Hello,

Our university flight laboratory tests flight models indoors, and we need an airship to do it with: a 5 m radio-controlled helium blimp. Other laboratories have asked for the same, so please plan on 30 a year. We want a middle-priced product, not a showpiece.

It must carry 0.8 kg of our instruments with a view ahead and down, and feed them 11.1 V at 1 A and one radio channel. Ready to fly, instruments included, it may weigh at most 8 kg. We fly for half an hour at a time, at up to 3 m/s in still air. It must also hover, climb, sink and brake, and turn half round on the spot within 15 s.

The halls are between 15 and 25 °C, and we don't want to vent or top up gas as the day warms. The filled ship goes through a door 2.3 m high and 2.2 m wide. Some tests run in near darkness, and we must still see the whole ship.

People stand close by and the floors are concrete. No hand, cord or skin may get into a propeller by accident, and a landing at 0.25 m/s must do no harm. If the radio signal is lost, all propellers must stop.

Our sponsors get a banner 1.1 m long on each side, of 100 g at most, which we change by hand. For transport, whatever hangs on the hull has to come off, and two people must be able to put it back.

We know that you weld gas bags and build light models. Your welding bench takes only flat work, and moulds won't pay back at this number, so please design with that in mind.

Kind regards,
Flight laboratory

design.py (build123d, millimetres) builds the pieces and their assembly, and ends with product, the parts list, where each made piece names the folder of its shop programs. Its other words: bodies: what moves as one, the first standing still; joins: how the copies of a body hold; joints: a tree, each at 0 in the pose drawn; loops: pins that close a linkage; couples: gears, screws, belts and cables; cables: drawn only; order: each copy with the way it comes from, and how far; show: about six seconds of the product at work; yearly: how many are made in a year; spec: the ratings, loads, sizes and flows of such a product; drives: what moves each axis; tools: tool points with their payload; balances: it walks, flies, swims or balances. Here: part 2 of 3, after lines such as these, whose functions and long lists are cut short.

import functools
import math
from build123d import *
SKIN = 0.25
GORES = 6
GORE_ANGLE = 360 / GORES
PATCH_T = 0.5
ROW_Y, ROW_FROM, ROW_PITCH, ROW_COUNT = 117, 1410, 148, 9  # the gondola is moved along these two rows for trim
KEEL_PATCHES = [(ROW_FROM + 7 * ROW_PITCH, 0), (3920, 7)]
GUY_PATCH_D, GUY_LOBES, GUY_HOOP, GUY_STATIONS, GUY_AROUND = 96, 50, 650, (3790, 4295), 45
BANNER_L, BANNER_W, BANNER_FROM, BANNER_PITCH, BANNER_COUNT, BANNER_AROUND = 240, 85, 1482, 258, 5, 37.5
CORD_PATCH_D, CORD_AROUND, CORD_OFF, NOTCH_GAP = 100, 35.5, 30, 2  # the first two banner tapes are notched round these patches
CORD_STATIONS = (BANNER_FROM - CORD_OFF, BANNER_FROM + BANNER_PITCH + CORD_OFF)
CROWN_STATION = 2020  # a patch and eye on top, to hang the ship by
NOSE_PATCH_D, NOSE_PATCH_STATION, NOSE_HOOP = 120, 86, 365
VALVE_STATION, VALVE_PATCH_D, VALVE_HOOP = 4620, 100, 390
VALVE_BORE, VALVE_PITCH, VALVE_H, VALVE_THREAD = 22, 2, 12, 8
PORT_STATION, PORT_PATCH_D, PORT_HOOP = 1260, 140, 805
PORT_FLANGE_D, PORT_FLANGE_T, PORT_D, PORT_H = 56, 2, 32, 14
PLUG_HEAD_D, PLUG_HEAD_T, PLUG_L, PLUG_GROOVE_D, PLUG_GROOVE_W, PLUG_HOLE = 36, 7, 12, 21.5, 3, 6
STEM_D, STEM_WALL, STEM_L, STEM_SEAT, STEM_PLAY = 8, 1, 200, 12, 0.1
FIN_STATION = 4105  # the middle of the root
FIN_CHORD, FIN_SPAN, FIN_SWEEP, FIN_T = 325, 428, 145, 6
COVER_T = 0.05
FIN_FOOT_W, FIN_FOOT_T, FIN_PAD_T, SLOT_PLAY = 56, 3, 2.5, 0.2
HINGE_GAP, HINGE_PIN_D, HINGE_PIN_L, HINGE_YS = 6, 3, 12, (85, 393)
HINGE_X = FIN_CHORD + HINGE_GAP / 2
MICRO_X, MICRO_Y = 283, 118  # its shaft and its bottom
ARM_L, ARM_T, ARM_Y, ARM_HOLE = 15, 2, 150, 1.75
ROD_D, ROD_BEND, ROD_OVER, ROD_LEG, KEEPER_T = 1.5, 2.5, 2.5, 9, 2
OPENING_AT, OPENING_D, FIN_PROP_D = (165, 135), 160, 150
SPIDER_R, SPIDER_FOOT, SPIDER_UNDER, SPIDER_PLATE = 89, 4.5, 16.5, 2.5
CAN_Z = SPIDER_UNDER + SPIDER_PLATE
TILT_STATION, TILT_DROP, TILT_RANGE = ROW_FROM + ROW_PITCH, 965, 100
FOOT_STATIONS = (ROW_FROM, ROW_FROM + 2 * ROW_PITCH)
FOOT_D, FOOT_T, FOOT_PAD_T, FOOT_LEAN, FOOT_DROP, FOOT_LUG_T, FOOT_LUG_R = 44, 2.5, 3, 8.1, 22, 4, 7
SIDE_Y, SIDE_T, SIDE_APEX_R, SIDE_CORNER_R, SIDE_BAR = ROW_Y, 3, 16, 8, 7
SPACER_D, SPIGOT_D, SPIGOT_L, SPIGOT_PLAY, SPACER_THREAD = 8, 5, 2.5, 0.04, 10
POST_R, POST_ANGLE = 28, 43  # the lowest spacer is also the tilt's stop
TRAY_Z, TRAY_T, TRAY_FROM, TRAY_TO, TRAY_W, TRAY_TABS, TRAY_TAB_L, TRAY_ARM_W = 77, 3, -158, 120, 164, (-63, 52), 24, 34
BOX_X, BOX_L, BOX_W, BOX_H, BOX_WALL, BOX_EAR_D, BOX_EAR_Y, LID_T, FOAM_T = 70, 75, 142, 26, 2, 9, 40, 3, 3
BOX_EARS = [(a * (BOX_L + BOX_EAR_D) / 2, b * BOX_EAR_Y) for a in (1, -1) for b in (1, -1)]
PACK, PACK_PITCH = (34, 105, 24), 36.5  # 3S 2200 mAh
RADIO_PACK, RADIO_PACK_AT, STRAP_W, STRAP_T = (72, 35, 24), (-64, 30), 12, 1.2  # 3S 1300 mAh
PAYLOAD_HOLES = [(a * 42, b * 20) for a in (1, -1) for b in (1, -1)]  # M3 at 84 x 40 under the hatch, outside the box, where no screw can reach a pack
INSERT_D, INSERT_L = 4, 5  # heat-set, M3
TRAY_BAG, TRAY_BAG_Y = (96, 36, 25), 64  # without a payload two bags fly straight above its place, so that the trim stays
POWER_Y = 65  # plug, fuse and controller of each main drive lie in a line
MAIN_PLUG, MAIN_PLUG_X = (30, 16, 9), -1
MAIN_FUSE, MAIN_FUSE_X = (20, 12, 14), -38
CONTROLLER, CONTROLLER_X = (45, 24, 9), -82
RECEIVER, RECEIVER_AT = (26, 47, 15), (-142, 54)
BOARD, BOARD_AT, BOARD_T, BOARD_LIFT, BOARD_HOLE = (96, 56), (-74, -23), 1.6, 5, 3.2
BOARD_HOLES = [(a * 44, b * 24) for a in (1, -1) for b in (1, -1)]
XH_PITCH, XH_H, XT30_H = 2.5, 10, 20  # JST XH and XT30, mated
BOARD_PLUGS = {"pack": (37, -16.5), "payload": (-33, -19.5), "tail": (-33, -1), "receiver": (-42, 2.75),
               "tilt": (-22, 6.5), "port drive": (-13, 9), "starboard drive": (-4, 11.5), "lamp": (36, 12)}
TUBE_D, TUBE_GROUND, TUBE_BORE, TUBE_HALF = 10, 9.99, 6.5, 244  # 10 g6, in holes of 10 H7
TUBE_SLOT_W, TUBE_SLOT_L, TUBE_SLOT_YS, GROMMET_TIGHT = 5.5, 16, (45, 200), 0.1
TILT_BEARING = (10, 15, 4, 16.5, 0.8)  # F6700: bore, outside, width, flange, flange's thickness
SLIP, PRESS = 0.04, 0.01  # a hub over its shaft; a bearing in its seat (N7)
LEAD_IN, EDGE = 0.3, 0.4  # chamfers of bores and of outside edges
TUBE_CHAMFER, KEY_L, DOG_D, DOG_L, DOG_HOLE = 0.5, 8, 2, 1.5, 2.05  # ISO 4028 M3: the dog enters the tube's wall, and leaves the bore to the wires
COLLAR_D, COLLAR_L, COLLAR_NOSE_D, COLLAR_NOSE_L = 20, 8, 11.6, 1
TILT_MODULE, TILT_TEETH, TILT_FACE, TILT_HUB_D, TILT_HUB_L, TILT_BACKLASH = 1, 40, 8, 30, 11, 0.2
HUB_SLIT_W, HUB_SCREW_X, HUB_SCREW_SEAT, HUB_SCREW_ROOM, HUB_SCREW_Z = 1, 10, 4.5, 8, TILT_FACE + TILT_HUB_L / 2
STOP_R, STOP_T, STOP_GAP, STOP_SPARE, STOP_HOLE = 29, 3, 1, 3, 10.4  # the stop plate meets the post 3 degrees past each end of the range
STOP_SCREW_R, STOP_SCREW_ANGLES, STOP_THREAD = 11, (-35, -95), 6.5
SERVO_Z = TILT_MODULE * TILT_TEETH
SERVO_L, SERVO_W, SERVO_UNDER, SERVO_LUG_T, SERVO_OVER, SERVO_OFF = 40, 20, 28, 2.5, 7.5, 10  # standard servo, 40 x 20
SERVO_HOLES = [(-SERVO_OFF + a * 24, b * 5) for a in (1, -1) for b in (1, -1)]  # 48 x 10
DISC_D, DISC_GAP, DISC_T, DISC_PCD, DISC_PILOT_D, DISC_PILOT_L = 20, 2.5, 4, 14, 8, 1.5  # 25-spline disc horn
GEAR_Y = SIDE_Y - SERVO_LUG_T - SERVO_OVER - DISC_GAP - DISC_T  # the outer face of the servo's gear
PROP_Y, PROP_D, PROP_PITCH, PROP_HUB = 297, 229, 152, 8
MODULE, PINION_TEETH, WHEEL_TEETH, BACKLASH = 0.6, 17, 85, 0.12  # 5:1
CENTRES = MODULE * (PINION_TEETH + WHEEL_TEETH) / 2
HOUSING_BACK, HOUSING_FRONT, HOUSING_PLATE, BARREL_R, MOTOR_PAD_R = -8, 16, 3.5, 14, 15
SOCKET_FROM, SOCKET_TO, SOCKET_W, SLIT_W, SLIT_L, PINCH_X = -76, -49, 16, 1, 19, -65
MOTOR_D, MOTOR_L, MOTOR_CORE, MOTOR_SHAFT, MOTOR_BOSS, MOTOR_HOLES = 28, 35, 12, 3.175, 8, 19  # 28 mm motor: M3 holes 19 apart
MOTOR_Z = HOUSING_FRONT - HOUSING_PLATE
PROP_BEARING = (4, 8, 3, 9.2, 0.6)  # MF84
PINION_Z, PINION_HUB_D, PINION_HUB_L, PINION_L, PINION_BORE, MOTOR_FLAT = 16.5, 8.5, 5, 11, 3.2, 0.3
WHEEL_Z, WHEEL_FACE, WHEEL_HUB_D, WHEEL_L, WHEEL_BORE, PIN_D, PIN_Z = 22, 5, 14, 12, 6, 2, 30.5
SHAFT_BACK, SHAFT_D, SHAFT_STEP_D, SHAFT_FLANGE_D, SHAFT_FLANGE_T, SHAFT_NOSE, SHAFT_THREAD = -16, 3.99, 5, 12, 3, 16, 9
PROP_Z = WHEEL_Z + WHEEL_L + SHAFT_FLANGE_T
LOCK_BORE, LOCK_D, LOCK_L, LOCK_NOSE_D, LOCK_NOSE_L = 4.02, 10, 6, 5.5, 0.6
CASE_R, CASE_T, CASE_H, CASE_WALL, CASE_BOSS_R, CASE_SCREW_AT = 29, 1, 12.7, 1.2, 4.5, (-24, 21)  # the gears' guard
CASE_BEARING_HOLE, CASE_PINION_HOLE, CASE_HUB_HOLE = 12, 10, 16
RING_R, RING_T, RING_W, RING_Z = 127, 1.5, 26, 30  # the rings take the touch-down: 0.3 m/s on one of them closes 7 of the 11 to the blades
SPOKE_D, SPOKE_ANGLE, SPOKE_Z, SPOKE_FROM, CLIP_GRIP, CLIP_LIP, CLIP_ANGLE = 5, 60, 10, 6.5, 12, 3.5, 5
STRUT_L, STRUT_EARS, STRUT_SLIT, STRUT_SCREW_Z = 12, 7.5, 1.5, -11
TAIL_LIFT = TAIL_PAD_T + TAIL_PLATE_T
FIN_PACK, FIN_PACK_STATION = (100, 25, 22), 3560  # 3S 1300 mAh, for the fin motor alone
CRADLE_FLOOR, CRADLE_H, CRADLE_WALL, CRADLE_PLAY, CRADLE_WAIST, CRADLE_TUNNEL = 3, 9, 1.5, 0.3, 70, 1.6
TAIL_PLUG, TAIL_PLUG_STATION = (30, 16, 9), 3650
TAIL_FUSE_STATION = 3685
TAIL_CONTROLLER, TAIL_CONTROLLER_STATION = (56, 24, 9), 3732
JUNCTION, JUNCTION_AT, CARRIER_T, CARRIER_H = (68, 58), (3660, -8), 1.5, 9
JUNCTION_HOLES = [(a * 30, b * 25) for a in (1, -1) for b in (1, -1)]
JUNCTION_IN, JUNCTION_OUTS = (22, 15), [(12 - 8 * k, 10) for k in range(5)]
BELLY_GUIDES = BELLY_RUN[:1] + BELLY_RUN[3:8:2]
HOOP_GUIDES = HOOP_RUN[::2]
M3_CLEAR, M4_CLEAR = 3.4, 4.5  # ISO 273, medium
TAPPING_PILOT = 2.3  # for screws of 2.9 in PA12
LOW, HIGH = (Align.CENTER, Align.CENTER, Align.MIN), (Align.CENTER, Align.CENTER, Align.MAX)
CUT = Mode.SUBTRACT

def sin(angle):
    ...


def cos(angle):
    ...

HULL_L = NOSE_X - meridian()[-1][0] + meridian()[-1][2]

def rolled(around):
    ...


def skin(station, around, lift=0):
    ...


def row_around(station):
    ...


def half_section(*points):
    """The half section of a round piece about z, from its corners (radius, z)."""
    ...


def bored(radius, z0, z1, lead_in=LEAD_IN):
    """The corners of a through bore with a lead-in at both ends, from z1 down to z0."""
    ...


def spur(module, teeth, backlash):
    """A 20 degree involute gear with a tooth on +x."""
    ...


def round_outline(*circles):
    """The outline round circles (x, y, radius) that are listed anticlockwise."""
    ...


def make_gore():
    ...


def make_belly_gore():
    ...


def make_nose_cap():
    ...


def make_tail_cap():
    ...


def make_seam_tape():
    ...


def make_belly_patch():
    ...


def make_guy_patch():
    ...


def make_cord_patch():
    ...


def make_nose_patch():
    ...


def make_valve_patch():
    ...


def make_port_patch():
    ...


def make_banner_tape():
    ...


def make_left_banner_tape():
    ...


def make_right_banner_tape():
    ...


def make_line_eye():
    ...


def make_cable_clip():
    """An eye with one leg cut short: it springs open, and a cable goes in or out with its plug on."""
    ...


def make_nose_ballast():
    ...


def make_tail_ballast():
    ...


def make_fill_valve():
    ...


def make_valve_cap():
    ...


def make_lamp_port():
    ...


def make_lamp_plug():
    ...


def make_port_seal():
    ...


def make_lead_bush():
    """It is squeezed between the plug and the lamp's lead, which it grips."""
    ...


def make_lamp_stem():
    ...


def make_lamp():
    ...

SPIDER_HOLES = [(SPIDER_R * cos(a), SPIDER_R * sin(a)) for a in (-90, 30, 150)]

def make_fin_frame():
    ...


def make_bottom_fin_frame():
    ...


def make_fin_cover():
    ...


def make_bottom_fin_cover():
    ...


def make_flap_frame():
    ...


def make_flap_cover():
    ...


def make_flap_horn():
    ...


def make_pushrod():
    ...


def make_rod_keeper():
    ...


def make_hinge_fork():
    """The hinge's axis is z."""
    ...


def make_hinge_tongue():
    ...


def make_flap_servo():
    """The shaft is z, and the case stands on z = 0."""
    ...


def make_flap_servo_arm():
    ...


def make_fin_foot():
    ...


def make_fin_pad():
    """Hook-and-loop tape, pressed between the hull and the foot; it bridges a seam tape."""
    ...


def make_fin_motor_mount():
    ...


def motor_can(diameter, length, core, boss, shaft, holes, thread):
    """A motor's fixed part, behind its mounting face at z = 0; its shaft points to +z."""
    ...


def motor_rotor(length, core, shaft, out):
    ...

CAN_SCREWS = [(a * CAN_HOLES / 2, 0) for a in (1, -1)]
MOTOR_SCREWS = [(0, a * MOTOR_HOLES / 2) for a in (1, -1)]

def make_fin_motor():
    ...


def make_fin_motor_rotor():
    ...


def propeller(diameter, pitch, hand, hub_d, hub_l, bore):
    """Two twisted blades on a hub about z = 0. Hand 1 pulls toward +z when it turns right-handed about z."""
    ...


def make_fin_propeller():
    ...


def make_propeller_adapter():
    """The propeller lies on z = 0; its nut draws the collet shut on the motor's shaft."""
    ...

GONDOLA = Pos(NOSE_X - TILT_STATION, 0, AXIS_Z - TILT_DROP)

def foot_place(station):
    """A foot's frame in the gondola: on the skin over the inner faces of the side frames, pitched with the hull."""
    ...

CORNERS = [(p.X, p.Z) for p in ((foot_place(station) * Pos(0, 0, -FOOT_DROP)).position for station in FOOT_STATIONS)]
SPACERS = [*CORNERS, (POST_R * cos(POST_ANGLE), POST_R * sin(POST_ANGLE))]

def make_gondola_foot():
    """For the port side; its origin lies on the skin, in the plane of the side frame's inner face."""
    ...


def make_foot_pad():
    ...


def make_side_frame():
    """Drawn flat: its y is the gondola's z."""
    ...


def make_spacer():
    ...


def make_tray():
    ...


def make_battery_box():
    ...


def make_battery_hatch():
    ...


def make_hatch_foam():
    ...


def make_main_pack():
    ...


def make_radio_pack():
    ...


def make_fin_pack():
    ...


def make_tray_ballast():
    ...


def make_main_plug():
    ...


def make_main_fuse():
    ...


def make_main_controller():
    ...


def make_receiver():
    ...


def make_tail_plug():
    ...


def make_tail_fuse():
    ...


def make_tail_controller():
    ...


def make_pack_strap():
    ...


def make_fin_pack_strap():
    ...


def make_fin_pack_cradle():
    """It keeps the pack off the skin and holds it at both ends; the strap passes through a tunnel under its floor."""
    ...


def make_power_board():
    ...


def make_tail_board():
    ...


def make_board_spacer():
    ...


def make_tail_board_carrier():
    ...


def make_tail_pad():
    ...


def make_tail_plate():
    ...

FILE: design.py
def xh_plug(ways):
    """A JST XH socket with its keyed plug; the pins lie along y."""
    with BuildPart() as plug:
        Box(5.75, ways * XH_PITCH + 2.4, 7, align=LOW)
        Box(4.1, ways * XH_PITCH + 0.7, XH_H, align=LOW)
    return plug.part


def make_lamp_socket():
    return xh_plug(2)


def make_servo_socket():
    return xh_plug(3)


def make_payload_socket():
    return xh_plug(4)


def make_tail_socket():
    return xh_plug(7)


def make_receiver_socket():
    return xh_plug(12)


def make_power_socket():
    with BuildPart() as plug:
        with BuildSketch() as plan:
            Rectangle(5.2, 10.2)
            fillet(plan.vertices().group_by(Axis.Y)[0], 2)
        extrude(amount=XT30_H)
    return plug.part


# ======================================================================== tilt drive

TUBE_PIN_Y = PROP_Y + PINCH_X
COLLAR_Y, COLLAR_SCREW_Z = SIDE_Y - TILT_BEARING[4], COLLAR_NOSE_L + COLLAR_L / 2
KEY_YS = (GEAR_Y + STOP_GAP - HUB_SCREW_Z, COLLAR_Y - COLLAR_SCREW_Z)  # they place and clock the gear and the port collar


def make_tilt_tube():
    """Along y, and alike at both ends; slots and key holes face aft, and the pin holes run right through."""
    with BuildPart() as tube:
        with BuildSketch(Plane.XZ):
            Circle(TUBE_GROUND / 2)
            Circle(TUBE_BORE / 2, mode=CUT)
        extrude(amount=TUBE_HALF, both=True)
        chamfer(tube.edges().filter_by(GeomType.CIRCLE).group_by(SortBy.RADIUS)[-1], TUBE_CHAMFER)
        with BuildSketch(Plane.YZ):
            with Locations(*((side * y, 0) for y in TUBE_SLOT_YS for side in (1, -1))):
                SlotOverall(TUBE_SLOT_L, TUBE_SLOT_W)
            with Locations(*((side * y, 0) for y in KEY_YS for side in (1, -1))):
                Circle(DOG_HOLE / 2)
        extrude(amount=-TUBE_D, mode=CUT)
        with BuildSketch(Plane.YZ):
            with GridLocations(2 * TUBE_PIN_Y, 0, 2, 1):
                Circle(M3_CLEAR / 2)
        extrude(amount=TUBE_D, both=True, mode=CUT)
    return tube.part


def make_slot_grommet():
    """It lines a slot of the tilt tube, and lies as the tube does."""
    with BuildPart() as grommet:
        with BuildSketch(Plane.YZ):
            SlotOverall(TUBE_SLOT_L + 2, TUBE_SLOT_W + 2)
        extrude(amount=-TUBE_D)
        Cylinder(TUBE_GROUND / 2, TUBE_HALF, rotation=(90, 0, 0), mode=CUT)
        with BuildSketch(Plane.YZ):
            SlotOverall(TUBE_SLOT_L + GROMMET_TIGHT, TUBE_SLOT_W + GROMMET_TIGHT)
        extrude(amount=-TUBE_D)
        Cylinder(TUBE_D / 2 + 0.8, TUBE_HALF, rotation=(90, 0, 0), mode=Mode.INTERSECT)
        Cylinder(TUBE_BORE / 2, TUBE_HALF, rotation=(90, 0, 0), mode=CUT)
        with BuildSketch(Plane.YZ):
            SlotOverall(TUBE_SLOT_L - 1.2, TUBE_SLOT_W - 1.2)
        extrude(amount=-TUBE_D, mode=CUT)
    return grommet.part


def outer_ring(bore, outside, width, flange, flange_t):
    """The flange lies under z = 0."""
    inside, top = (bore + 0.6 * (outside - bore)) / 2, width - flange_t
    with BuildPart() as ring:
        revolve(half_section((inside, -flange_t), (flange / 2, -flange_t), (flange / 2, 0), (outside / 2, 0), (outside / 2, top - 0.15), (outside / 2 - 0.15, top), (inside, top)), Axis.Z)
    return ring.part


def inner_ring(bore, outside, width, flange, flange_t):
    rim = (bore + 0.6 * (outside - bore)) / 2 - 0.03
    with BuildPart() as ring:
        revolve(half_section((rim, -flange_t), (rim, width - flange_t), *bored(bore / 2, -flange_t, width - flange_t, 0.15)), Axis.Z)
    return ring.part


def make_tilt_bearing():
    return outer_ring(*TILT_BEARING)


def make_tilt_bearing_inner_ring():
    return inner_ring(*TILT_BEARING)


def collar(bore, diameter, length, nose_d, nose_l):
    """Its nose, at z = 0, bears on a bearing's inner ring; an M3 screw along x sets it."""
    top = nose_l + length
    with BuildPart() as ring:
        revolve(half_section((nose_d / 2, 0), (nose_d / 2, nose_l), (diameter / 2, nose_l), (diameter / 2, top - EDGE), (diameter / 2 - EDGE, top), *bored(bore / 2, 0, top)), Axis.Z)
        with BuildSketch(Plane.YZ):
            with Locations((0, nose_l + length / 2)):
                Circle(1.5)
        extrude(amount=diameter, mode=CUT)
    return ring.part


def make_tube_collar():
    return collar(TUBE_D, COLLAR_D, COLLAR_L, COLLAR_NOSE_D, COLLAR_NOSE_L)


STOP_SCREWS = [(STOP_SCREW_R * cos(a), STOP_SCREW_R * sin(a)) for a in STOP_SCREW_ANGLES]


def make_tube_gear():
    """A clamp hub, slit through a gap between the teeth that never mesh. A dog-point screw along -y keys it to the tube."""
    top = TILT_FACE + TILT_HUB_L
    with BuildPart() as gear:
        extrude(spur(TILT_MODULE, TILT_TEETH, TILT_BACKLASH).rotate(Axis.Z, 180 / TILT_TEETH), TILT_FACE)
        revolve(half_section((0, 0), (TILT_HUB_D / 2, 0), (TILT_HUB_D / 2, top - EDGE), (TILT_HUB_D / 2 - EDGE, top), (0, top)), Axis.Z)
        revolve(half_section((0, 0), (0, top), *bored(TUBE_D / 2, 0, top)), Axis.Z, mode=CUT)
        Box(TILT_HUB_D, HUB_SLIT_W, top, align=(Align.MIN, Align.CENTER, Align.MIN), mode=CUT)
        with Locations(Plane((HUB_SCREW_X, 0, HUB_SCREW_Z), z_dir=(0, 1, 0))):
            Cylinder(2, TILT_HUB_D, align=HIGH, mode=CUT)  # M4
            Cylinder(M4_CLEAR / 2, TILT_HUB_D, align=LOW, mode=CUT)
            with Locations((0, 0, HUB_SCREW_SEAT)):
                Cylinder(HUB_SCREW_ROOM / 2, TILT_HUB_D, align=LOW, mode=CUT)
        with Locations((HUB_SCREW_X, HUB_SCREW_SEAT, HUB_SCREW_Z)):  # the head's seat opens outward
            Box(TILT_HUB_D, TILT_HUB_D, HUB_SCREW_ROOM, align=(Align.MIN, Align.MIN, Align.CENTER), mode=CUT)
        with Locations(Plane((0, 0, HUB_SCREW_Z), z_dir=(0, -1, 0))):
            Cylinder(1.5, TILT_HUB_D, align=LOW, mode=CUT)  # M3
        with Locations(*STOP_SCREWS):
            Cylinder(1.5, STOP_THREAD, align=LOW, mode=CUT)  # M3
            Cylinder(1.25, STOP_THREAD + 2, align=LOW, mode=CUT)
    return gear.part


def make_stop_plate():
    """It lies as the tube's gear does; the sector stands opposite the post."""
    middle, half = POST_ANGLE - 90, 180 - TILT_RANGE - STOP_SPARE - math.degrees(math.asin(SPACER_D / 2 / POST_R))
    with BuildPart() as plate:
        with BuildSketch() as plan:
            with BuildLine():
                rim = CenterArc((0, 0), STOP_R, middle - half, 2 * half)
                Polyline(rim @ 1, (0, 0), rim @ 0)
            make_face()
            Circle(TILT_HUB_D / 2)
            fillet([v for v in plan.vertices() if abs(math.hypot(v.X, v.Y) - STOP_R) < 0.01], 1)
            Circle(STOP_HOLE / 2, mode=CUT)
            with Locations(*STOP_SCREWS):
                Circle(M3_CLEAR / 2, mode=CUT)
        extrude(amount=STOP_T)
    return plate.part


DISC_SCREWS = [(DISC_PCD / 2 * cos(a), DISC_PCD / 2 * sin(a)) for a in range(0, 360, 90)]


def make_servo_gear():
    with BuildPart() as gear:
        extrude(spur(TILT_MODULE, TILT_TEETH, TILT_BACKLASH), TILT_FACE)
        revolve(half_section((0, 0), (0, TILT_FACE), *bored(DISC_PILOT_D / 2, 0, TILT_FACE)), Axis.Z, mode=CUT)
        with Locations(*DISC_SCREWS):
            Hole(M3_CLEAR / 2)
    return gear.part


def make_tilt_servo():
    """The shaft is z, and the lugs lie on z = 0."""
    top = SERVO_LUG_T + SERVO_OVER
    with BuildPart() as case:
        with BuildSketch(Plane.XY.offset(-SERVO_UNDER)):
            with Locations((-SERVO_OFF, 0)):
                RectangleRounded(SERVO_L, SERVO_W, 1.5)
        extrude(amount=SERVO_UNDER + top)
        with BuildSketch():
            with Locations((-SERVO_OFF, 0)):
                RectangleRounded(SERVO_L + 14.5, SERVO_W - 1.5, 1.5)
            with Locations(*SERVO_HOLES):
                Circle(1.8, mode=CUT)
        extrude(amount=SERVO_LUG_T)
        with Locations((0, 0, top)):
            Hole(3, 14)
    return case.part


def make_tilt_servo_horn():
    """Shaft and disc; the disc's face is z = 0."""
    under, pilot = -DISC_T - DISC_GAP + 0.1, (DISC_PILOT_D - SLIP) / 2
    with BuildPart() as horn:
        revolve(half_section((0, under - 14), (2.97, under - 14), (2.97, under), (4.5, under), (4.5, -DISC_T), (DISC_D / 2, -DISC_T), (DISC_D / 2, 0), (pilot, 0),
                             (pilot, DISC_PILOT_L), (0, DISC_PILOT_L)), Axis.Z)
        with Locations(*DISC_SCREWS):
            Cylinder(1.5, DISC_T, align=HIGH, mode=CUT)
    return horn.part


# ======================================================================== main drives

SOCKET_END = TUBE_HALF - PROP_Y + 1
MOTOR_PILOT = MOTOR_BOSS + 0.05


def housing_outline():
    x, y = SOCKET_FROM + 2, SOCKET_W / 2 - 2
    return round_outline((0, 0, BARREL_R), (-CENTRES, 0, MOTOR_PAD_R), (x, y, 2), (x, -y, 2), (-CENTRES, 0, MOTOR_PAD_R))


def socket_outline():
    with BuildSketch() as block:
        with Locations(((SOCKET_FROM + SOCKET_TO) / 2, 0)):
            RectangleRounded(SOCKET_TO - SOCKET_FROM, SOCKET_W, 2)
    return block.sketch


def make_gear_housing():
    with BuildPart() as housing:
        with BuildSketch(Plane.XY.offset(MOTOR_Z)):
            add(housing_outline())
        extrude(amount=HOUSING_PLATE)
        with BuildSketch(Plane.XY.offset(HOUSING_BACK)):
            Circle(BARREL_R)
            add(socket_outline())
        extrude(amount=MOTOR_Z - HOUSING_BACK)
        revolve(half_section((0, HOUSING_BACK), (0, HOUSING_FRONT), *bored((PROP_BEARING[1] - PRESS) / 2, HOUSING_BACK, HOUSING_FRONT)), Axis.Z, mode=CUT)
        with Locations((-CENTRES, 0)):
            Hole(MOTOR_PILOT / 2)
            with Locations((0, 0, MOTOR_Z)):
                Cone(MOTOR_PILOT / 2 + LEAD_IN, MOTOR_PILOT / 2, LEAD_IN, align=LOW, mode=CUT)
            with Locations(*MOTOR_SCREWS):
                Hole(M3_CLEAR / 2)
        socket = TUBE_D / 2
        revolve(half_section((0, SOCKET_FROM), (socket + LEAD_IN, SOCKET_FROM), (socket, SOCKET_FROM + LEAD_IN), (socket, SOCKET_END), (0, SOCKET_END)).rotate(Axis.Y, 90),
                Axis.X, mode=CUT)
        with Locations((SOCKET_FROM, 0, 0)):
            Box(2 * SLIT_L, 2 * SOCKET_W, SLIT_W, mode=CUT)
        with Locations((PINCH_X, 0, 0)):  # the screw draws the jaws shut and pins the tube
            Cylinder(M3_CLEAR / 2, -HOUSING_BACK, align=HIGH, mode=CUT)
            Cylinder(1.5, HOUSING_FRONT, align=LOW, mode=CUT)
        for side in (1, -1):
            with BuildSketch(Plane((0, 0, SPOKE_Z), z_dir=(cos(SPOKE_ANGLE), side * sin(SPOKE_ANGLE), 0)).offset(SPOKE_FROM)):
                Circle(SPOKE_D / 2 + 0.05)
            extrude(amount=BARREL_R, mode=CUT)
    return housing.part


CASE_SCREWS = [(CASE_SCREW_AT[0], side * CASE_SCREW_AT[1]) for side in (1, -1)]


def case_outline(less=0):
    return round_outline((0, 0, CASE_R - less), (*CASE_SCREWS[0], CASE_BOSS_R - less), (-CENTRES, 0, MOTOR_PAD_R - less), (*CASE_SCREWS[1], CASE_BOSS_R - less))


def make_gear_case_plate():
    with BuildPart() as plate:
        with BuildSketch():
            add(case_outline())
            Circle(CASE_BEARING_HOLE / 2, mode=CUT)
            with Locations((-CENTRES, 0)):
                Circle(CASE_PINION_HOLE / 2, mode=CUT)
                with Locations(*MOTOR_SCREWS):
                    Circle(M3_CLEAR / 2, mode=CUT)
            with Locations(*CASE_SCREWS):
                Circle(M3_CLEAR / 2, mode=CUT)
        extrude(amount=CASE_T)
    return plate.part


def make_gear_cover():
    with BuildPart() as cover:
        extrude(case_outline(), CASE_H)
        fillet(cover.edges().group_by(Axis.Z)[-1], CASE_WALL)
        with BuildSketch():
            add(case_outline(CASE_WALL))
            with Locations(*CASE_SCREWS):
                Circle(CASE_BOSS_R - 0.5, mode=CUT)
        extrude(amount=CASE_H - CASE_WALL, mode=CUT)
        Hole(CASE_HUB_HOLE / 2)
        with Locations(*CASE_SCREWS):
            Cylinder(TAPPING_PILOT / 2, CASE_H - 2, align=LOW, mode=CUT)
    return cover.part


def make_main_motor():
    return motor_can(MOTOR_D, MOTOR_L, MOTOR_CORE, MOTOR_BOSS, MOTOR_SHAFT, MOTOR_SCREWS, 3)


def make_main_motor_rotor():
    with BuildPart() as rotor:
        add(motor_rotor(MOTOR_L, MOTOR_CORE, MOTOR_SHAFT, PINION_Z + PINION_L - MOTOR_Z))
        with Locations((MOTOR_SHAFT / 2 - MOTOR_FLAT, 0, HOUSING_PLATE)):
            Box(1, MOTOR_SHAFT, MOTOR_L, align=(Align.MIN, Align.CENTER, Align.MIN), mode=CUT)
    return rotor.part


def make_pinion():
    with BuildPart() as gear:
        extrude(Pos(0, 0, PINION_HUB_L) * spur(MODULE, PINION_TEETH, BACKLASH), PINION_L - PINION_HUB_L)
        Cylinder(PINION_HUB_D / 2, PINION_HUB_L, align=LOW)
        revolve(half_section((0, 0), (0, PINION_L), *bored(PINION_BORE / 2, 0, PINION_L)), Axis.Z, mode=CUT)
        with BuildSketch(Plane.YZ):
            with Locations((0, PINION_HUB_L / 2)):
                Circle(1.5)  # M3
        extrude(amount=PINION_HUB_D, mode=CUT)
    return gear.part


def make_gear_wheel():
    with BuildPart() as gear:
        extrude(spur(MODULE, WHEEL_TEETH, BACKLASH), WHEEL_FACE)
        Cylinder(WHEEL_HUB_D / 2, WHEEL_L, align=LOW)
        revolve(half_section((0, 0), (0, WHEEL_L), *bored(WHEEL_BORE / 2, 0, WHEEL_L)), Axis.Z, mode=CUT)
        with Locations((0, 0, PIN_Z - WHEEL_Z)):
            Cylinder(PIN_D / 2, 2 * WHEEL_HUB_D, rotation=(0, 90, 0), mode=CUT)
    return gear.part


SHAFT_SHOULDER = HOUSING_FRONT + PROP_BEARING[4]


def make_propeller_shaft():
    r, seat, flange, nose = SHAFT_D / 2, (WHEEL_BORE - SLIP) / 2, WHEEL_Z + WHEEL_L, PROP_Z + SHAFT_NOSE
    with BuildPart() as shaft:  # M4 on the nose
        revolve(half_section((0, SHAFT_BACK), (r - EDGE, SHAFT_BACK), (r, SHAFT_BACK + EDGE), (r, SHAFT_SHOULDER), (SHAFT_STEP_D / 2, SHAFT_SHOULDER),
                             (SHAFT_STEP_D / 2, WHEEL_Z - 0.5), (seat, WHEEL_Z), (seat, flange), (SHAFT_FLANGE_D / 2, flange), (SHAFT_FLANGE_D / 2, PROP_Z),
                             (2, PROP_Z), (2, nose - 0.5), (1.5, nose), (0, nose)), Axis.Z)
        with Locations((0, 0, PIN_Z)):
            Cylinder(PIN_D / 2, 2 * WHEEL_BORE, rotation=(0, 90, 0), mode=CUT)
    return shaft.part


def make_shaft_collar():
    return collar(LOCK_BORE, LOCK_D, LOCK_L, LOCK_NOSE_D, LOCK_NOSE_L)


def make_shaft_bearing():
    return outer_ring(*PROP_BEARING)


def make_shaft_bearing_inner_ring():
    return inner_ring(*PROP_BEARING)


def make_port_propeller():
    return propeller(PROP_D, PROP_PITCH, 1, 14, PROP_HUB, 4.1)


def make_starboard_propeller():
    return propeller(PROP_D, PROP_PITCH, -1, 14, PROP_HUB, 4.1)


def make_guard_ring():
    with BuildPart() as ring:
        with BuildSketch():
            Circle(RING_R)
            Circle(RING_R - RING_T, mode=CUT)
        extrude(amount=RING_W)
    return ring.part


CLIP_IN, CLIP_OUT = RING_R - RING_T - CLIP_LIP, RING_R + CLIP_LIP


def clip_section(bottom):
    """A post on +x whose slot takes the ring's rear edge."""
    top, inner, outer = RING_Z + CLIP_GRIP, RING_R - RING_T - 0.12, RING_R + 0.12
    return half_section((CLIP_IN, bottom), (CLIP_OUT, bottom), (CLIP_OUT, top), (outer + 0.4, top), (outer, top - 1), (outer, RING_Z),
                        (inner, RING_Z), (inner, top - 1), (inner - 0.4, top), (CLIP_IN, top)).rotate(Axis.Z, -CLIP_ANGLE / 2)


def make_spoke_clip():
    with BuildPart() as clip:
        revolve(clip_section(SPOKE_Z), Axis.Z, CLIP_ANGLE)
        with BuildSketch(Plane.YZ.offset(CLIP_OUT)):
            with Locations((0, SPOKE_Z)):
                Circle(6)
        extrude(amount=-12)
        with BuildSketch(Plane.YZ):
            with Locations((0, SPOKE_Z)):
                Circle(SPOKE_D / 2 + 0.1)
        extrude(amount=2 * RING_R, mode=CUT)
    return clip.part


def make_ring_strut():
    """A slit clamp on the tube, so that a drive comes off with its ring."""
    with BuildPart() as strut:
        revolve(clip_section(0), Axis.Z, CLIP_ANGLE)
        with Locations((RING_R, 0, 0)):
            Cylinder(TUBE_D / 2 + 3, STRUT_L, rotation=(0, 90, 0))
            Box(STRUT_L, STRUT_EARS, 4.5 - STRUT_SCREW_Z, align=HIGH)
            Cylinder(TUBE_D / 2 + 0.1, 2 * STRUT_L, rotation=(0, 90, 0), mode=CUT)
            Box(2 * STRUT_L, STRUT_SLIT, RING_Z, align=HIGH, mode=CUT)
            with Locations((0, 0, STRUT_SCREW_Z)):
                Cylinder(M3_CLEAR / 2, STRUT_L, rotation=(90, 0, 0), mode=CUT)
    return strut.part


def make_spoke():
    with BuildPart() as spoke:
        Cylinder(SPOKE_D / 2, CLIP_OUT - SPOKE_FROM, align=LOW)
    return spoke.part


# ======================================================================== standard parts

def socket_screw(d, length, head, key, floor):
    """A screw from the half section of its head, with a hexagon socket down to that floor."""
    with BuildPart() as screw:
        revolve(half_section((0, -length), (0.38 * d, -length), (d / 2, 0.12 * d - length), (d / 2, 0), *head), Axis.Z)
        with BuildSketch(Plane.XY.offset(floor)):
            RegularPolygon(key / 2, 6, major_radius=False)
        extrude(amount=d, mode=CUT)
    return screw.part


def button_screw(d, length):
    return socket_screw(d, length, [(0.95 * d, 0), (0.95 * d, 0.08 * d), (0.86 * d, 0.22 * d), (0.42 * d, 0.55 * d), (0, 0.55 * d)], 0.65 * d, 0.2 * d)


def cap_screw(d, length):
    head = 0.75 * d + 0.5
    return socket_screw(d, length, [(head, 0), (head, 0.9 * d), (0.9 * head, d), (0, d)], d / 2 + 1, 0.45 * d)


def set_screw(d, length):
    return socket_screw(d, length, [(0, 0)], d / 2, -0.39 * length)


def make_key_screw():
    with BuildPart() as screw:
        add(set_screw(3, KEY_L - DOG_L))
        with Locations((0, 0, -KEY_L)):
            Cylinder(DOG_D / 2, DOG_L, align=LOW)
    return screw.part


def tapping_screw():
    with BuildPart() as screw:
        revolve(half_section((0, -9.5), (0.3, -9.5), (1.45, -7.2), (1.45, 0), (2.75, 0), (2.75, 1.4), (1.8, 2.4), (0, 2.4)), Axis.Z)
        with BuildSketch(Plane.XY.offset(1.1)):
            Rectangle(3, 0.7)
            Rectangle(0.7, 3)
        extrude(amount=2, mode=CUT)
    return screw.part


def lock_nut(d, flats):
    with BuildPart() as nut:
        with BuildSketch():
            RegularPolygon(flats / 2, 6, major_radius=False)
        extrude(amount=0.8 * d)
        revolve(half_section((0, 0.8 * d), (0.47 * flats, 0.8 * d), (0.4 * flats, d + 1), (0, d + 1)), Axis.Z)
        Hole(d / 2)
    return nut.part


def sleeve(bore, outside, z0, z1):
    with BuildPart() as ring:
        revolve(half_section((bore / 2, z0), (outside / 2, z0), (outside / 2, z1), (bore / 2, z1)), Axis.Z)
    return ring.part


def make_wheel_pin():
    with BuildPart() as pin:
        Cylinder(PIN_D / 2 + 0.02, WHEEL_HUB_D, align=LOW)
        chamfer(pin.edges().filter_by(GeomType.CIRCLE), 0.2)
        Hole(PIN_D / 2 - 0.4)
        Box(PIN_D, 0.2, WHEEL_HUB_D, align=(Align.MIN, Align.CENTER, Align.MIN), mode=CUT)
    return pin.part


# ======================================================================== where each copy stands

def frame_at(origin, x_dir, z_dir):
    return Location(Plane(origin, x_dir=x_dir, z_dir=z_dir))


def across(x, y, z, way, turn=0):
    """A frame in the gondola whose z runs to port (1) or starboard (-1); its x is turned up from forward."""
    return GONDOLA * frame_at((x, y, z), (cos(turn), 0, sin(turn)), (0, way, 0))


def under_tray(x, y, drop=0):
    return GONDOLA * Pos(x, y, TRAY_Z - drop) * FLIP


FLIP, RADIAL = Rot(180, 0, 0), Rot(0, 90, 0)
SIDES = {"port": 1, "starboard": -1}
TAIL = {"top rudder": (180, 1), "starboard elevator": (-90, -1), "port elevator": (90, 1), "bottom rudder": (0, 1)}  # around, and the side of its linkage
FIN_FACE = FIN_T / 2 + COVER_T
FINS = [skin(FIN_STATION, around, FIN_PAD_T + FIN_FOOT_T) * frame_at((FIN_CHORD / 2, 0, 0), (-1, 0, 0), (0, 1, 0)) for around, _ in TAIL.values()]
LINKED = [(fin, side) for fin, (_, side) in zip(FINS, TAIL.values())]
FLAPS = [fin * Pos(HINGE_X, 0, 0) for fin in FINS]
SPANWISE = Rot(-90, 0, 0)
FIN_HUB = FINS[-1] * Pos(*OPENING_AT, 0)
DRIVES = [GONDOLA * frame_at((0, side * PROP_Y, 0), (0, side, 0), (1, 0, 0)) for side in SIDES.values()]
COLLARS = [across(0, COLLAR_Y, 0, -1, 180), across(0, -COLLAR_Y, 0, 1, -90)]  # the port one is keyed; the other is pushed up to its bearing and set
SERVO, SERVO_GEAR, TUBE_GEAR = across(0, SIDE_Y, SERVO_Z, -1), across(0, GEAR_Y, SERVO_Z, -1), across(0, GEAR_Y + STOP_GAP, 0, -1, -90)
POWER_BOARD, TAIL_BOARD = under_tray(*BOARD_AT, BOARD_LIFT), skin(*JUNCTION_AT, TAIL_LIFT + CARRIER_H)
PLUG_PLACES = {name: POWER_BOARD * Pos(*at, BOARD_T) for name, at in BOARD_PLUGS.items()}
LAMP_PORT = skin(PORT_STATION, 0, PATCH_T)
LOCKS = [drive * Pos(0, 0, HOUSING_BACK - PROP_BEARING[4]) * FLIP for drive in DRIVES]
STRUTS = [drive * Rot(0, 0, 180) for drive in DRIVES]
PROP_SEATS = [*(drive * Pos(0, 0, PROP_Z + PROP_HUB) for drive in DRIVES), FIN_HUB * Pos(0, 0, -PROP_HUB / 2) * FLIP]
NUT_SEATS = [*(POWER_BOARD * Pos(*at, -BOARD_LIFT - TRAY_T) * FLIP for at in BOARD_HOLES), *(FIN_HUB * Pos(*at, -FIN_FACE) * FLIP for at in SPIDER_HOLES)]
SPOKES = [drive * Rot(0, 0, side * SPOKE_ANGLE) for drive in DRIVES for side in (1, -1)]
BOX_BOTTOM = TRAY_Z - BOX_H

# Station and angle of what is bonded to the skin
ROWS = [(station := ROW_FROM + k * ROW_PITCH, side * row_around(station)) for k in range(ROW_COUNT) for side in SIDES.values()]
FEET = [(station, side * row_around(station)) for station in FOOT_STATIONS for side in SIDES.values()]
GUYS = [(station, GUY_AROUND + 90 * k) for station in GUY_STATIONS for k in range(4)]
CORDS = [(station, side * CORD_AROUND) for station in CORD_STATIONS for side in SIDES.values()]
CROWN = (CROWN_STATION, 180)
BANNERS = [(BANNER_FROM + k * BANNER_PITCH, side * BANNER_AROUND) for k in range(BANNER_COUNT) for side in SIDES.values()]
LEFT_BANNERS, RIGHT_BANNERS, PLAIN_BANNERS = BANNERS[0:4:3], BANNERS[1:3], BANNERS[4:]
HOOPS = [(station, around) for station, a in HOOP_GUIDES for around in (a, -a, 180 - a)]
SEAMS = [GORE_ANGLE / 2 + k * GORE_ANGLE for k in range(GORES)]
NOSE, STERN = skin(0, 0, -SKIN), skin(HULL_L, 0)
FIN_PACK_PLACE = skin(FIN_PACK_STATION, 0, TAIL_LIFT + CRADLE_FLOOR)

PLACES = {
    "Gore": [rolled(k * GORE_ANGLE) for k in range(1, GORES)],
    "Belly gore": [rolled(0)],
    "Seam tape": [rolled(around) for around in SEAMS],
    "Nose cap": [rolled(0)],
    "Tail cap": [rolled(0)],
    "Belly patch": [skin(*at) for at in ROWS + KEEL_PATCHES],
    "Guy patch": [skin(*at) for at in GUYS],
    "Banner tape": [skin(*at) for at in PLAIN_BANNERS],
    "Left banner tape": [skin(*at) * Rot(0, 0, 180 * k) for k, at in enumerate(LEFT_BANNERS)],
    "Right banner tape": [skin(*at) * Rot(0, 0, 180 * k) for k, at in enumerate(RIGHT_BANNERS)],
    "Cord patch": [skin(*at) for at in [*CORDS, CROWN]],
    "Nose patch": [skin(NOSE_PATCH_STATION, 0)],
    "Valve patch": [skin(VALVE_STATION, 0)],
    "Port patch": [skin(PORT_STATION, 0)],
    "Line eye": [*(skin(*at, PATCH_T) for at in [*GUYS, *CORDS, CROWN]), NOSE],
    "Cable clip": [*(skin(*at, PATCH_T * (at in KEEL_PATCHES)) for at in BELLY_GUIDES), *(skin(*at) * Rot(0, 0, 90) for at in HOOPS)],
    "Nose ballast": [skin(NOSE_PATCH_STATION, 0)],
    "Tail ballast": [STERN],
    "Fill valve": [skin(VALVE_STATION, 0)],
    "Valve cap": [skin(VALVE_STATION, 0, VALVE_H)],
    "Lamp port": [LAMP_PORT],
    "Lamp plug": [LAMP_PORT * Pos(0, 0, PORT_H)],
    "Port seal": [LAMP_PORT * Pos(0, 0, PORT_H - PLUG_GROOVE_W / 2)],
    "Lead bush": [LAMP_PORT * Pos(0, 0, PORT_H)],
    "Lamp stem": [LAMP_PORT * Pos(0, 0, PORT_H - PLUG_L + STEM_SEAT) * FLIP],
    "Lamp": [LAMP_PORT * Pos(0, 0, PORT_H - PLUG_L + STEM_SEAT - STEM_L) * FLIP],

    "Fin frame": FINS[:-1],
    "Bottom fin frame": FINS[-1:],
    "Fin cover": [fin * Pos(0, 0, z) for fin in FINS[:-1] for z in (FIN_T / 2, -FIN_FACE)],
    "Bottom fin cover": [FINS[-1] * Pos(0, 0, z) for z in (FIN_T / 2, -FIN_FACE)],
    "Fin foot": [skin(FIN_STATION, around, FIN_PAD_T) for around, _ in TAIL.values()],
    "Fin pad": [skin(FIN_STATION, around) for around, _ in TAIL.values()],
    "Flap frame": FLAPS,
    "Flap cover": [flap * Pos(0, 0, z) for flap in FLAPS for z in (FIN_T / 2, -FIN_FACE)],
    "Flap horn": [fin * frame_at((HINGE_X, ARM_Y + ARM_T / 2, 0), (1, 0, 0), (0, -side, 0)) for fin, side in LINKED],
    "Hinge fork": [flap * Pos(0, y, 0) * SPANWISE for flap in FLAPS for y in HINGE_YS],
    "Hinge tongue": [flap * Pos(0, y, 0) * SPANWISE for flap in FLAPS for y in HINGE_YS],
    "Flap servo": [fin * Pos(MICRO_X, MICRO_Y, 0) * SPANWISE for fin in FINS],
    "Flap servo arm": [fin * frame_at((MICRO_X, MICRO_Y, 0), (-side, 0, 0), (0, 1, 0)) for fin, side in LINKED],
    "Pushrod": [fin * Pos(MICRO_X, ARM_Y + ARM_T + ROD_OVER, side * ARM_L) for fin, side in LINKED],
    "Rod keeper": [fin * Pos(x, ARM_Y - KEEPER_T - 0.2, side * ARM_L) * SPANWISE for fin, side in LINKED for x in (MICRO_X, HINGE_X)],
    "Fin motor mount": [FIN_HUB],
    "Fin motor": [FIN_HUB * Pos(0, 0, CAN_Z) * FLIP],
    "Fin motor rotor": [FIN_HUB * Pos(0, 0, CAN_Z) * FLIP],
    "Fin motor screw": [FIN_HUB * Pos(*at, SPIDER_UNDER) * FLIP for at in CAN_SCREWS],
    "Propeller adapter": [FIN_HUB * Pos(0, 0, PROP_HUB / 2)],
    "Fin propeller": [FIN_HUB],

    "Tail pad": [rolled(0)],
    "Tail plate": [rolled(0)],
    "Fin pack cradle": [skin(FIN_PACK_STATION, 0, TAIL_LIFT)],
    "Fin pack": [FIN_PACK_PLACE],
    "Fin pack strap": [FIN_PACK_PLACE],
    "Tail plug": [skin(TAIL_PLUG_STATION, 0, TAIL_LIFT)],
    "Tail fuse": [skin(TAIL_FUSE_STATION, 0, TAIL_LIFT)],
    "Tail controller": [skin(TAIL_CONTROLLER_STATION, 0, TAIL_LIFT)],
    "Tail board carrier": [skin(*JUNCTION_AT, TAIL_LIFT)],
    "Tail board": [TAIL_BOARD],

    "Foot pad": [skin(*at) for at in FEET],
    "Gondola foot": [GONDOLA * Pos(0, side * SIDE_Y, 0) * foot_place(station) * Rot(0, 0, 90 - 90 * side) for station in FOOT_STATIONS for side in SIDES.values()],
    "Side frame": [across(0, y, 0, -1) for y in (SIDE_Y + SIDE_T, -SIDE_Y)],
    "Spacer": [across(x, 0, z, 1) for x, z in SPACERS],
    "Tray": [GONDOLA * Pos(0, 0, TRAY_Z)],
    "Tray ballast": [GONDOLA * Pos(BOX_X, side * TRAY_BAG_Y, TRAY_Z + TRAY_T) for side in SIDES.values()],
    "Battery box": [GONDOLA * Pos(BOX_X, 0, BOX_BOTTOM)],
    "Battery hatch": [GONDOLA * Pos(BOX_X, 0, BOX_BOTTOM - LID_T)],
    "Hatch foam": [GONDOLA * Pos(BOX_X - side * PACK_PITCH / 2, 0, BOX_BOTTOM) for side in SIDES.values()],
    "Hatch insert": [under_tray(BOX_X + x, y, BOX_H) for x, y in BOX_EARS],
    "Payload insert": [under_tray(BOX_X + x, y, BOX_H + LID_T) for x, y in PAYLOAD_HOLES],
    "Main pack": [under_tray(BOX_X - side * PACK_PITCH / 2, 0) for side in SIDES.values()],
    "Radio pack": [under_tray(*RADIO_PACK_AT)],
    "Pack strap": [under_tray(*RADIO_PACK_AT)],
    "Main plug": [under_tray(MAIN_PLUG_X, side * POWER_Y) for side in SIDES.values()],
    "Main fuse": [under_tray(MAIN_FUSE_X, side * POWER_Y) for side in SIDES.values()],
    "Main controller": [under_tray(CONTROLLER_X, side * POWER_Y) for side in SIDES.values()],
    "Receiver": [under_tray(*RECEIVER_AT)],
    "Power board": [POWER_BOARD],
    "Board spacer": [POWER_BOARD * Pos(*at, -BOARD_LIFT) for at in BOARD_HOLES],
    "Power socket": [PLUG_PLACES["pack"]],
    "Payload socket": [PLUG_PLACES["payload"]],
    "Lamp socket": [PLUG_PLACES["lamp"]],
    "Receiver socket": [PLUG_PLACES["receiver"]],
    "Tail socket": [PLUG_PLACES["tail"], TAIL_BOARD * Pos(*JUNCTION_IN, BOARD_T)],
    "Servo socket": [*(PLUG_PLACES[name] for name in ("tilt", "port drive", "starboard drive")), *(TAIL_BOARD * Pos(*at, BOARD_T) for at in JUNCTION_OUTS)],

    "Tilt tube": [GONDOLA],
    "Slot grommet": [GONDOLA * Pos(0, side * y, 0) for y in TUBE_SLOT_YS for side in SIDES.values()],
    "Tilt bearing": [across(0, side * SIDE_Y, 0, side) for side in SIDES.values()],
    "Tilt bearing inner ring": [across(0, side * SIDE_Y, 0, side) for side in SIDES.values()],
    "Tube collar": COLLARS,
    "Tube gear": [TUBE_GEAR],
    "Hub screw": [TUBE_GEAR * Pos(HUB_SCREW_X, HUB_SCREW_SEAT, HUB_SCREW_Z) * SPANWISE],
    "Stop plate": [TUBE_GEAR * Pos(0, 0, -STOP_T)],
    "Tilt servo": [SERVO],
    "Tilt servo horn": [SERVO_GEAR],
    "Servo gear": [SERVO_GEAR],

    "Gear housing": DRIVES,
    "Gear case plate": [drive * Pos(0, 0, HOUSING_FRONT) for drive in DRIVES],
    "Gear cover": [drive * Pos(0, 0, HOUSING_FRONT + CASE_T) for drive in DRIVES],
    "Main motor": [drive * Pos(-CENTRES, 0, MOTOR_Z) for drive in DRIVES],
    "Main motor rotor": [drive * Pos(-CENTRES, 0, MOTOR_Z) for drive in DRIVES],
    "Pinion": [drive * Pos(-CENTRES, 0, PINION_Z) for drive in DRIVES],
    "Pinion set screw": [drive * Pos(MOTOR_SHAFT / 2 - MOTOR_FLAT + 3 - CENTRES, 0, PINION_Z + PINION_HUB_L / 2) * RADIAL for drive in DRIVES],
    "Shaft bearing": [drive * end for drive in DRIVES for end in (Pos(0, 0, HOUSING_FRONT) * FLIP, Pos(0, 0, HOUSING_BACK))],
    "Shaft bearing inner ring": [drive * end for drive in DRIVES for end in (Pos(0, 0, HOUSING_FRONT) * FLIP, Pos(0, 0, HOUSING_BACK))],
    "Propeller shaft": DRIVES,
    "Gear wheel": [drive * Pos(0, 0, WHEEL_Z) for drive in DRIVES],
    "Wheel pin": [drive * Pos(-WHEEL_HUB_D / 2, 0, PIN_Z) * RADIAL for drive in DRIVES],
    "Shaft collar": LOCKS,
    "Collar set screw": [lock * Pos(SHAFT_D / 2 + 3, 0, LOCK_NOSE_L + LOCK_L / 2) * RADIAL for lock in LOCKS],
    "Port propeller": [DRIVES[0] * Pos(0, 0, PROP_Z + PROP_HUB / 2) * Rot(0, 0, 90)],
    "Starboard propeller": [DRIVES[1] * Pos(0, 0, PROP_Z + PROP_HUB / 2) * Rot(0, 0, 90)],
    "Propeller washer": PROP_SEATS,
    "Propeller nut": [seat * Pos(0, 0, 0.8) for seat in PROP_SEATS],
    "Ring strut": STRUTS,
    "Spoke": [spoke * Pos(SPOKE_FROM, 0, SPOKE_Z) * RADIAL for spoke in SPOKES],
    "Spoke clip": SPOKES,
    "Guard ring": [strut * Pos(0, 0, RING_Z) for strut in STRUTS],

    "Motor screw": [drive * Pos(x - CENTRES, y, HOUSING_FRONT + CASE_T) for drive in DRIVES for x, y in MOTOR_SCREWS],
    "Servo screw": [SERVO * Pos(*at, SERVO_LUG_T) for at in SERVO_HOLES],
    "Hatch screw": [under_tray(BOX_X + x, y, BOX_H + LID_T) for x, y in BOX_EARS],
    "Post washer": [across(SPACERS[2][0], side * (SIDE_Y + SIDE_T), SPACERS[2][1], side) for side in SIDES.values()],
    "Post screw": [across(SPACERS[2][0], side * (SIDE_Y + SIDE_T + 0.5), SPACERS[2][1], side) for side in SIDES.values()],
    "Foot screw": [across(x, side * (SIDE_Y + SIDE_T + FOOT_LUG_T), z, side) for x, z in CORNERS for side in SIDES.values()],
    "Gear screw": [SERVO_GEAR * Pos(*at, TILT_FACE) for at in DISC_SCREWS],
    "Board screw": [POWER_BOARD * Pos(*at, BOARD_T) for at in BOARD_HOLES],
    "Board washer": NUT_SEATS[:4],
    "Board nut": [seat * Pos(0, 0, 0.5) for seat in NUT_SEATS[:4]],
    "Mount screw": [FIN_HUB * Pos(*at, FIN_FACE + SPIDER_FOOT) for at in SPIDER_HOLES],
    "Mount washer": NUT_SEATS[4:],
    "Mount nut": [seat * Pos(0, 0, 0.5) for seat in NUT_SEATS[4:]],
    "Tube set screw": [COLLARS[1] * Pos(TUBE_GROUND / 2 + 5, 0, COLLAR_SCREW_Z) * RADIAL],
    "Key screw": [GONDOLA * Pos(DOG_L - KEY_L - TUBE_GROUND / 2, y, 0) * RADIAL * FLIP for y in KEY_YS],
    "Plate screw": [TUBE_GEAR * Pos(*at, -STOP_T) * FLIP for at in STOP_SCREWS],
    "Cover screw": [drive * Pos(*at, HOUSING_FRONT) * FLIP for drive in DRIVES for at in CASE_SCREWS],
    "Strut screw": [strut * Pos(RING_R, STRUT_EARS / 2, STRUT_SCREW_Z) * SPANWISE for strut in STRUTS],
    "Strut nut": [strut * Pos(RING_R, -STRUT_EARS / 2, STRUT_SCREW_Z) * SPANWISE * FLIP for strut in STRUTS],
    "Pinch screw": [drive * Pos(PINCH_X, 0, HOUSING_BACK) * FLIP for drive in DRIVES],
    "Box screw": [GONDOLA * Pos(BOX_X + x, y, TRAY_Z + TRAY_T) for x, y in BOX_EARS],
    "Carrier screw": [TAIL_BOARD * Pos(*at, BOARD_T) for at in JUNCTION_HOLES],
}


def copies(name, piece):
    return [place * piece for place in PLACES[name]]


if __name__ == "__main__":
    assembly = Compound(children=[
        *copies("Gore", make_gore()),  # Gore
        *copies("Belly gore", make_belly_gore()),  # Belly gore
        *copies("Seam tape", make_seam_tape()),  # Seam tape
        *copies("Nose cap", make_nose_cap()),  # Nose cap
        *copies("Tail cap", make_tail_cap()),  # Tail cap
        *copies("Belly patch", make_belly_patch()),  # Belly patch
        *copies("Guy patch", make_guy_patch()),  # Guy patch
        *copies("Banner tape", make_banner_tape()),  # Banner tape
        *copies("Left banner tape", make_left_banner_tape()),  # Left banner tape
        *copies("Right banner tape", make_right_banner_tape()),  # Right banner tape
        *copies("Cord patch", make_cord_patch()),  # Cord patch
        *copies("Nose patch", make_nose_patch()),  # Nose patch
        *copies("Valve patch", make_valve_patch()),  # Valve patch
        *copies("Port patch", make_port_patch()),  # Port patch
        *copies("Line eye", make_line_eye()),  # Line eye
        *copies("Cable clip", make_cable_clip()),  # Cable clip
        *copies("Nose ballast", make_nose_ballast()),  # Nose ballast
        *copies("Tail ballast", make_tail_ballast()),  # Tail ballast
        *copies("Fill valve", make_fill_valve()),  # Fill valve
        *copies("Valve cap", make_valve_cap()),  # Valve cap
        *copies("Lamp port", make_lamp_port()),  # Lamp port
        *copies("Lamp plug", make_lamp_plug()),  # Lamp plug
        *copies("Port seal", make_port_seal()),  # Port seal
        *copies("Lead bush", make_lead_bush()),  # Lead bush
        *copies("Lamp stem", make_lamp_stem()),  # Lamp stem
        *copies("Lamp", make_lamp()),  # Lamp
        *copies("Fin frame", make_fin_frame()),  # Fin frame
        *copies("Bottom fin frame", make_bottom_fin_frame()),  # Bottom fin frame
        *copies("Fin cover", make_fin_cover()),  # Fin cover
        *copies("Bottom fin cover", make_bottom_fin_cover()),  # Bottom fin cover
        *copies("Fin foot", make_fin_foot()),  # Fin foot
        *copies("Fin pad", make_fin_pad()),  # Fin pad
        *copies("Flap frame", make_flap_frame()),  # Flap frame
        *copies("Flap cover", make_flap_cover()),  # Flap cover
        *copies("Flap horn", make_flap_horn()),  # Flap horn
        *copies("Hinge fork", make_hinge_fork()),  # Hinge fork
        *copies("Hinge tongue", make_hinge_tongue()),  # Hinge tongue
        *copies("Flap servo", make_flap_servo()),  # Flap servo
        *copies("Flap servo arm", make_flap_servo_arm()),  # Flap servo arm
        *copies("Pushrod", make_pushrod()),  # Pushrod
        *copies("Rod keeper", make_rod_keeper()),  # Rod keeper
        *copies("Fin motor mount", make_fin_motor_mount()),  # Fin motor mount
        *copies("Fin motor", make_fin_motor()),  # Fin motor
        *copies("Fin motor rotor", make_fin_motor_rotor()),  # Fin motor rotor
        *copies("Fin motor screw", button_screw(2.5, 6)),  # Fin motor screw
        *copies("Propeller adapter", make_propeller_adapter()),  # Propeller adapter
        *copies("Fin propeller", make_fin_propeller()),  # Fin propeller
        *copies("Tail pad", make_tail_pad()),  # Tail pad
        *copies("Tail plate", make_tail_plate()),  # Tail plate
        *copies("Fin pack cradle", make_fin_pack_cradle()),  # Fin pack cradle
        *copies("Fin pack", make_fin_pack()),  # Fin pack
        *copies("Fin pack strap", make_fin_pack_strap()),  # Fin pack strap
        *copies("Tail plug", make_tail_plug()),  # Tail plug
        *copies("Tail fuse", make_tail_fuse()),  # Tail fuse
        *copies("Tail controller", make_tail_controller()),  # Tail controller
        *copies("Tail board carrier", make_tail_board_carrier()),  # Tail board carrier
        *copies("Tail board", make_tail_board()),  # Tail board
        *copies("Foot pad", make_foot_pad()),  # Foot pad
        *copies("Gondola foot", make_gondola_foot()),  # Gondola foot
        *copies("Side frame", make_side_frame()),  # Side frame
        *copies("Spacer", make_spacer()),  # Spacer
        *copies("Tray", make_tray()),  # Tray
        *copies("Tray ballast", make_tray_ballast()),  # Tray ballast
        *copies("Battery box", make_battery_box()),  # Battery box
        *copies("Battery hatch", make_battery_hatch()),  # Battery hatch
        *copies("Hatch foam", make_hatch_foam()),  # Hatch foam
        *copies("Hatch insert", sleeve(3, INSERT_D, -INSERT_L, 0)),  # Hatch insert
        *copies("Payload insert", sleeve(3, INSERT_D, -LID_T, 0)),  # Payload insert
        *copies("Main pack", make_main_pack()),  # Main pack
        *copies("Radio pack", make_radio_pack()),  # Radio pack
        *copies("Pack strap", make_pack_strap()),  # Pack strap
        *copies("Main plug", make_main_plug()),  # Main plug
        *copies("Main fuse", make_main_fuse()),  # Main fuse
        *copies("Main controller", make_main_controller()),  # Main controller
        *copies("Receiver", make_receiver()),  # Receiver
        *copies("Power board", make_power_board()),  # Power board
        *copies("Board spacer", make_board_spacer()),  # Board spacer
        *copies("Power socket", make_power_socket()),  # Power socket
        *copies("Payload socket", make_payload_socket()),  # Payload socket
        *copies("Lamp socket", make_lamp_socket()),  # Lamp socket
        *copies("Receiver socket", make_receiver_socket()),  # Receiver socket
        *copies("Tail socket", make_tail_socket()),  # Tail socket
        *copies("Servo socket", make_servo_socket()),  # Servo socket
        *copies("Tilt tube", make_tilt_tube()),  # Tilt tube
        *copies("Slot grommet", make_slot_grommet()),  # Slot grommet
        *copies("Tilt bearing", make_tilt_bearing()),  # Tilt bearing
        *copies("Tilt bearing inner ring", make_tilt_bearing_inner_ring()),  # Tilt bearing inner ring
        *copies("Tube collar", make_tube_collar()),  # Tube collar
        *copies("Tube gear", make_tube_gear()),  # Tube gear
        *copies("Hub screw", cap_screw(4, 12)),  # Hub screw
        *copies("Stop plate", make_stop_plate()),  # Stop plate
        *copies("Tilt servo", make_tilt_servo()),  # Tilt servo
        *copies("Tilt servo horn", make_tilt_servo_horn()),  # Tilt servo horn
        *copies("Servo gear", make_servo_gear()),  # Servo gear
        *copies("Gear housing", make_gear_housing()),  # Gear housing
        *copies("Gear case plate", make_gear_case_plate()),  # Gear case plate
        *copies("Gear cover", make_gear_cover()),  # Gear cover
        *copies("Main motor", make_main_motor()),  # Main motor
        *copies("Main motor rotor", make_main_motor_rotor()),  # Main motor rotor
        *copies("Pinion", make_pinion()),  # Pinion
        *copies("Pinion set screw", set_screw(3, 3)),  # Pinion set screw
        *copies("Shaft bearing", make_shaft_bearing()),  # Shaft bearing
        *copies("Shaft bearing inner ring", make_shaft_bearing_inner_ring()),  # Shaft bearing inner ring
        *copies("Propeller shaft", make_propeller_shaft()),  # Propeller shaft
        *copies("Gear wheel", make_gear_wheel()),  # Gear wheel
        *copies("Wheel pin", make_wheel_pin()),  # Wheel pin
        *copies("Shaft collar", make_shaft_collar()),  # Shaft collar
        *copies("Collar set screw", set_screw(3, 3)),  # Collar set screw
        *copies("Port propeller", make_port_propeller()),  # Port propeller
        *copies("Starboard propeller", make_starboard_propeller()),  # Starboard propeller
        *copies("Propeller washer", sleeve(4.3, 9, 0, 0.8)),  # Propeller washer
        *copies("Propeller nut", lock_nut(4, 7)),  # Propeller nut
        *copies("Ring strut", make_ring_strut()),  # Ring strut
        *copies("Spoke", make_spoke()),  # Spoke
        *copies("Spoke clip", make_spoke_clip()),  # Spoke clip
        *copies("Guard ring", make_guard_ring()),  # Guard ring
        *copies("Motor screw", button_screw(3, 8)),  # Motor screw
        *copies("Servo screw", button_screw(3, 6)),  # Servo screw
        *copies("Hatch screw", button_screw(3, 8)),  # Hatch screw
        *copies("Post washer", sleeve(3.2, 7, 0, 0.5)),  # Post washer
        *copies("Post screw", button_screw(3, 8)),  # Post screw
        *copies("Foot screw", button_screw(3, 12)),  # Foot screw
        *copies("Gear screw", button_screw(3, 12)),  # Gear screw
        *copies("Board screw", button_screw(3, 16)),  # Board screw
        *copies("Board washer", sleeve(3.2, 7, 0, 0.5)),  # Board washer
        *copies("Board nut", lock_nut(3, 5.5)),  # Board nut
        *copies("Mount screw", button_screw(3, 16)),  # Mount screw
        *copies("Mount washer", sleeve(3.2, 7, 0, 0.5)),  # Mount washer
        *copies("Mount nut", lock_nut(3, 5.5)),  # Mount nut
        *copies("Tube set screw", set_screw(3, 5)),  # Tube set screw
        *copies("Key screw", make_key_screw()),  # Key screw
        *copies("Plate screw", button_screw(3, 8)),  # Plate screw
        *copies("Cover screw", tapping_screw()),  # Cover screw
        *copies("Strut screw", button_screw(3, 12)),  # Strut screw
        *copies("Strut nut", lock_nut(3, 5.5)),  # Strut nut
        *copies("Pinch screw", cap_screw(3, 20)),  # Pinch screw
        *copies("Box screw", tapping_screw()),  # Box screw
        *copies("Carrier screw", tapping_screw()),  # Carrier screw
    ])


# ======================================================================== the product

def xyz(v):
    return [round(c, 4) for c in v]


def point(place, x=0, y=0, z=0):
    return (place * Pos(x, y, z)).position


def heading(place, x=0, y=0, z=1):
    return point(place, x, y, z) - place.position


def each(*names):
    """All copies of these pieces."""
    return [f"{name}-{k + 1}" for name in names for k in range(len(PLACES[name]))]


def share(k, parts, *names):
    """The copies that belong to the k-th of several like groups."""
    return [copy for name in names for n in [len(PLACES[name]) // parts] for copy in each(name)[k * n:(k + 1) * n]]


def place_of(copy):
    name, _, number = copy.rpartition("-")
    return PLACES[name][int(number) - 1]


def gore_under(around):
    return each("Gore", "Belly gore")[int((around - GORE_ANGLE / 2) % 360 // GORE_ANGLE)]


# ---- Pieces

def made(name, material, finish, **more):
    return {name: {"folder": name.lower().replace(" ", "_"), "material": material, "finish": finish, **more}}
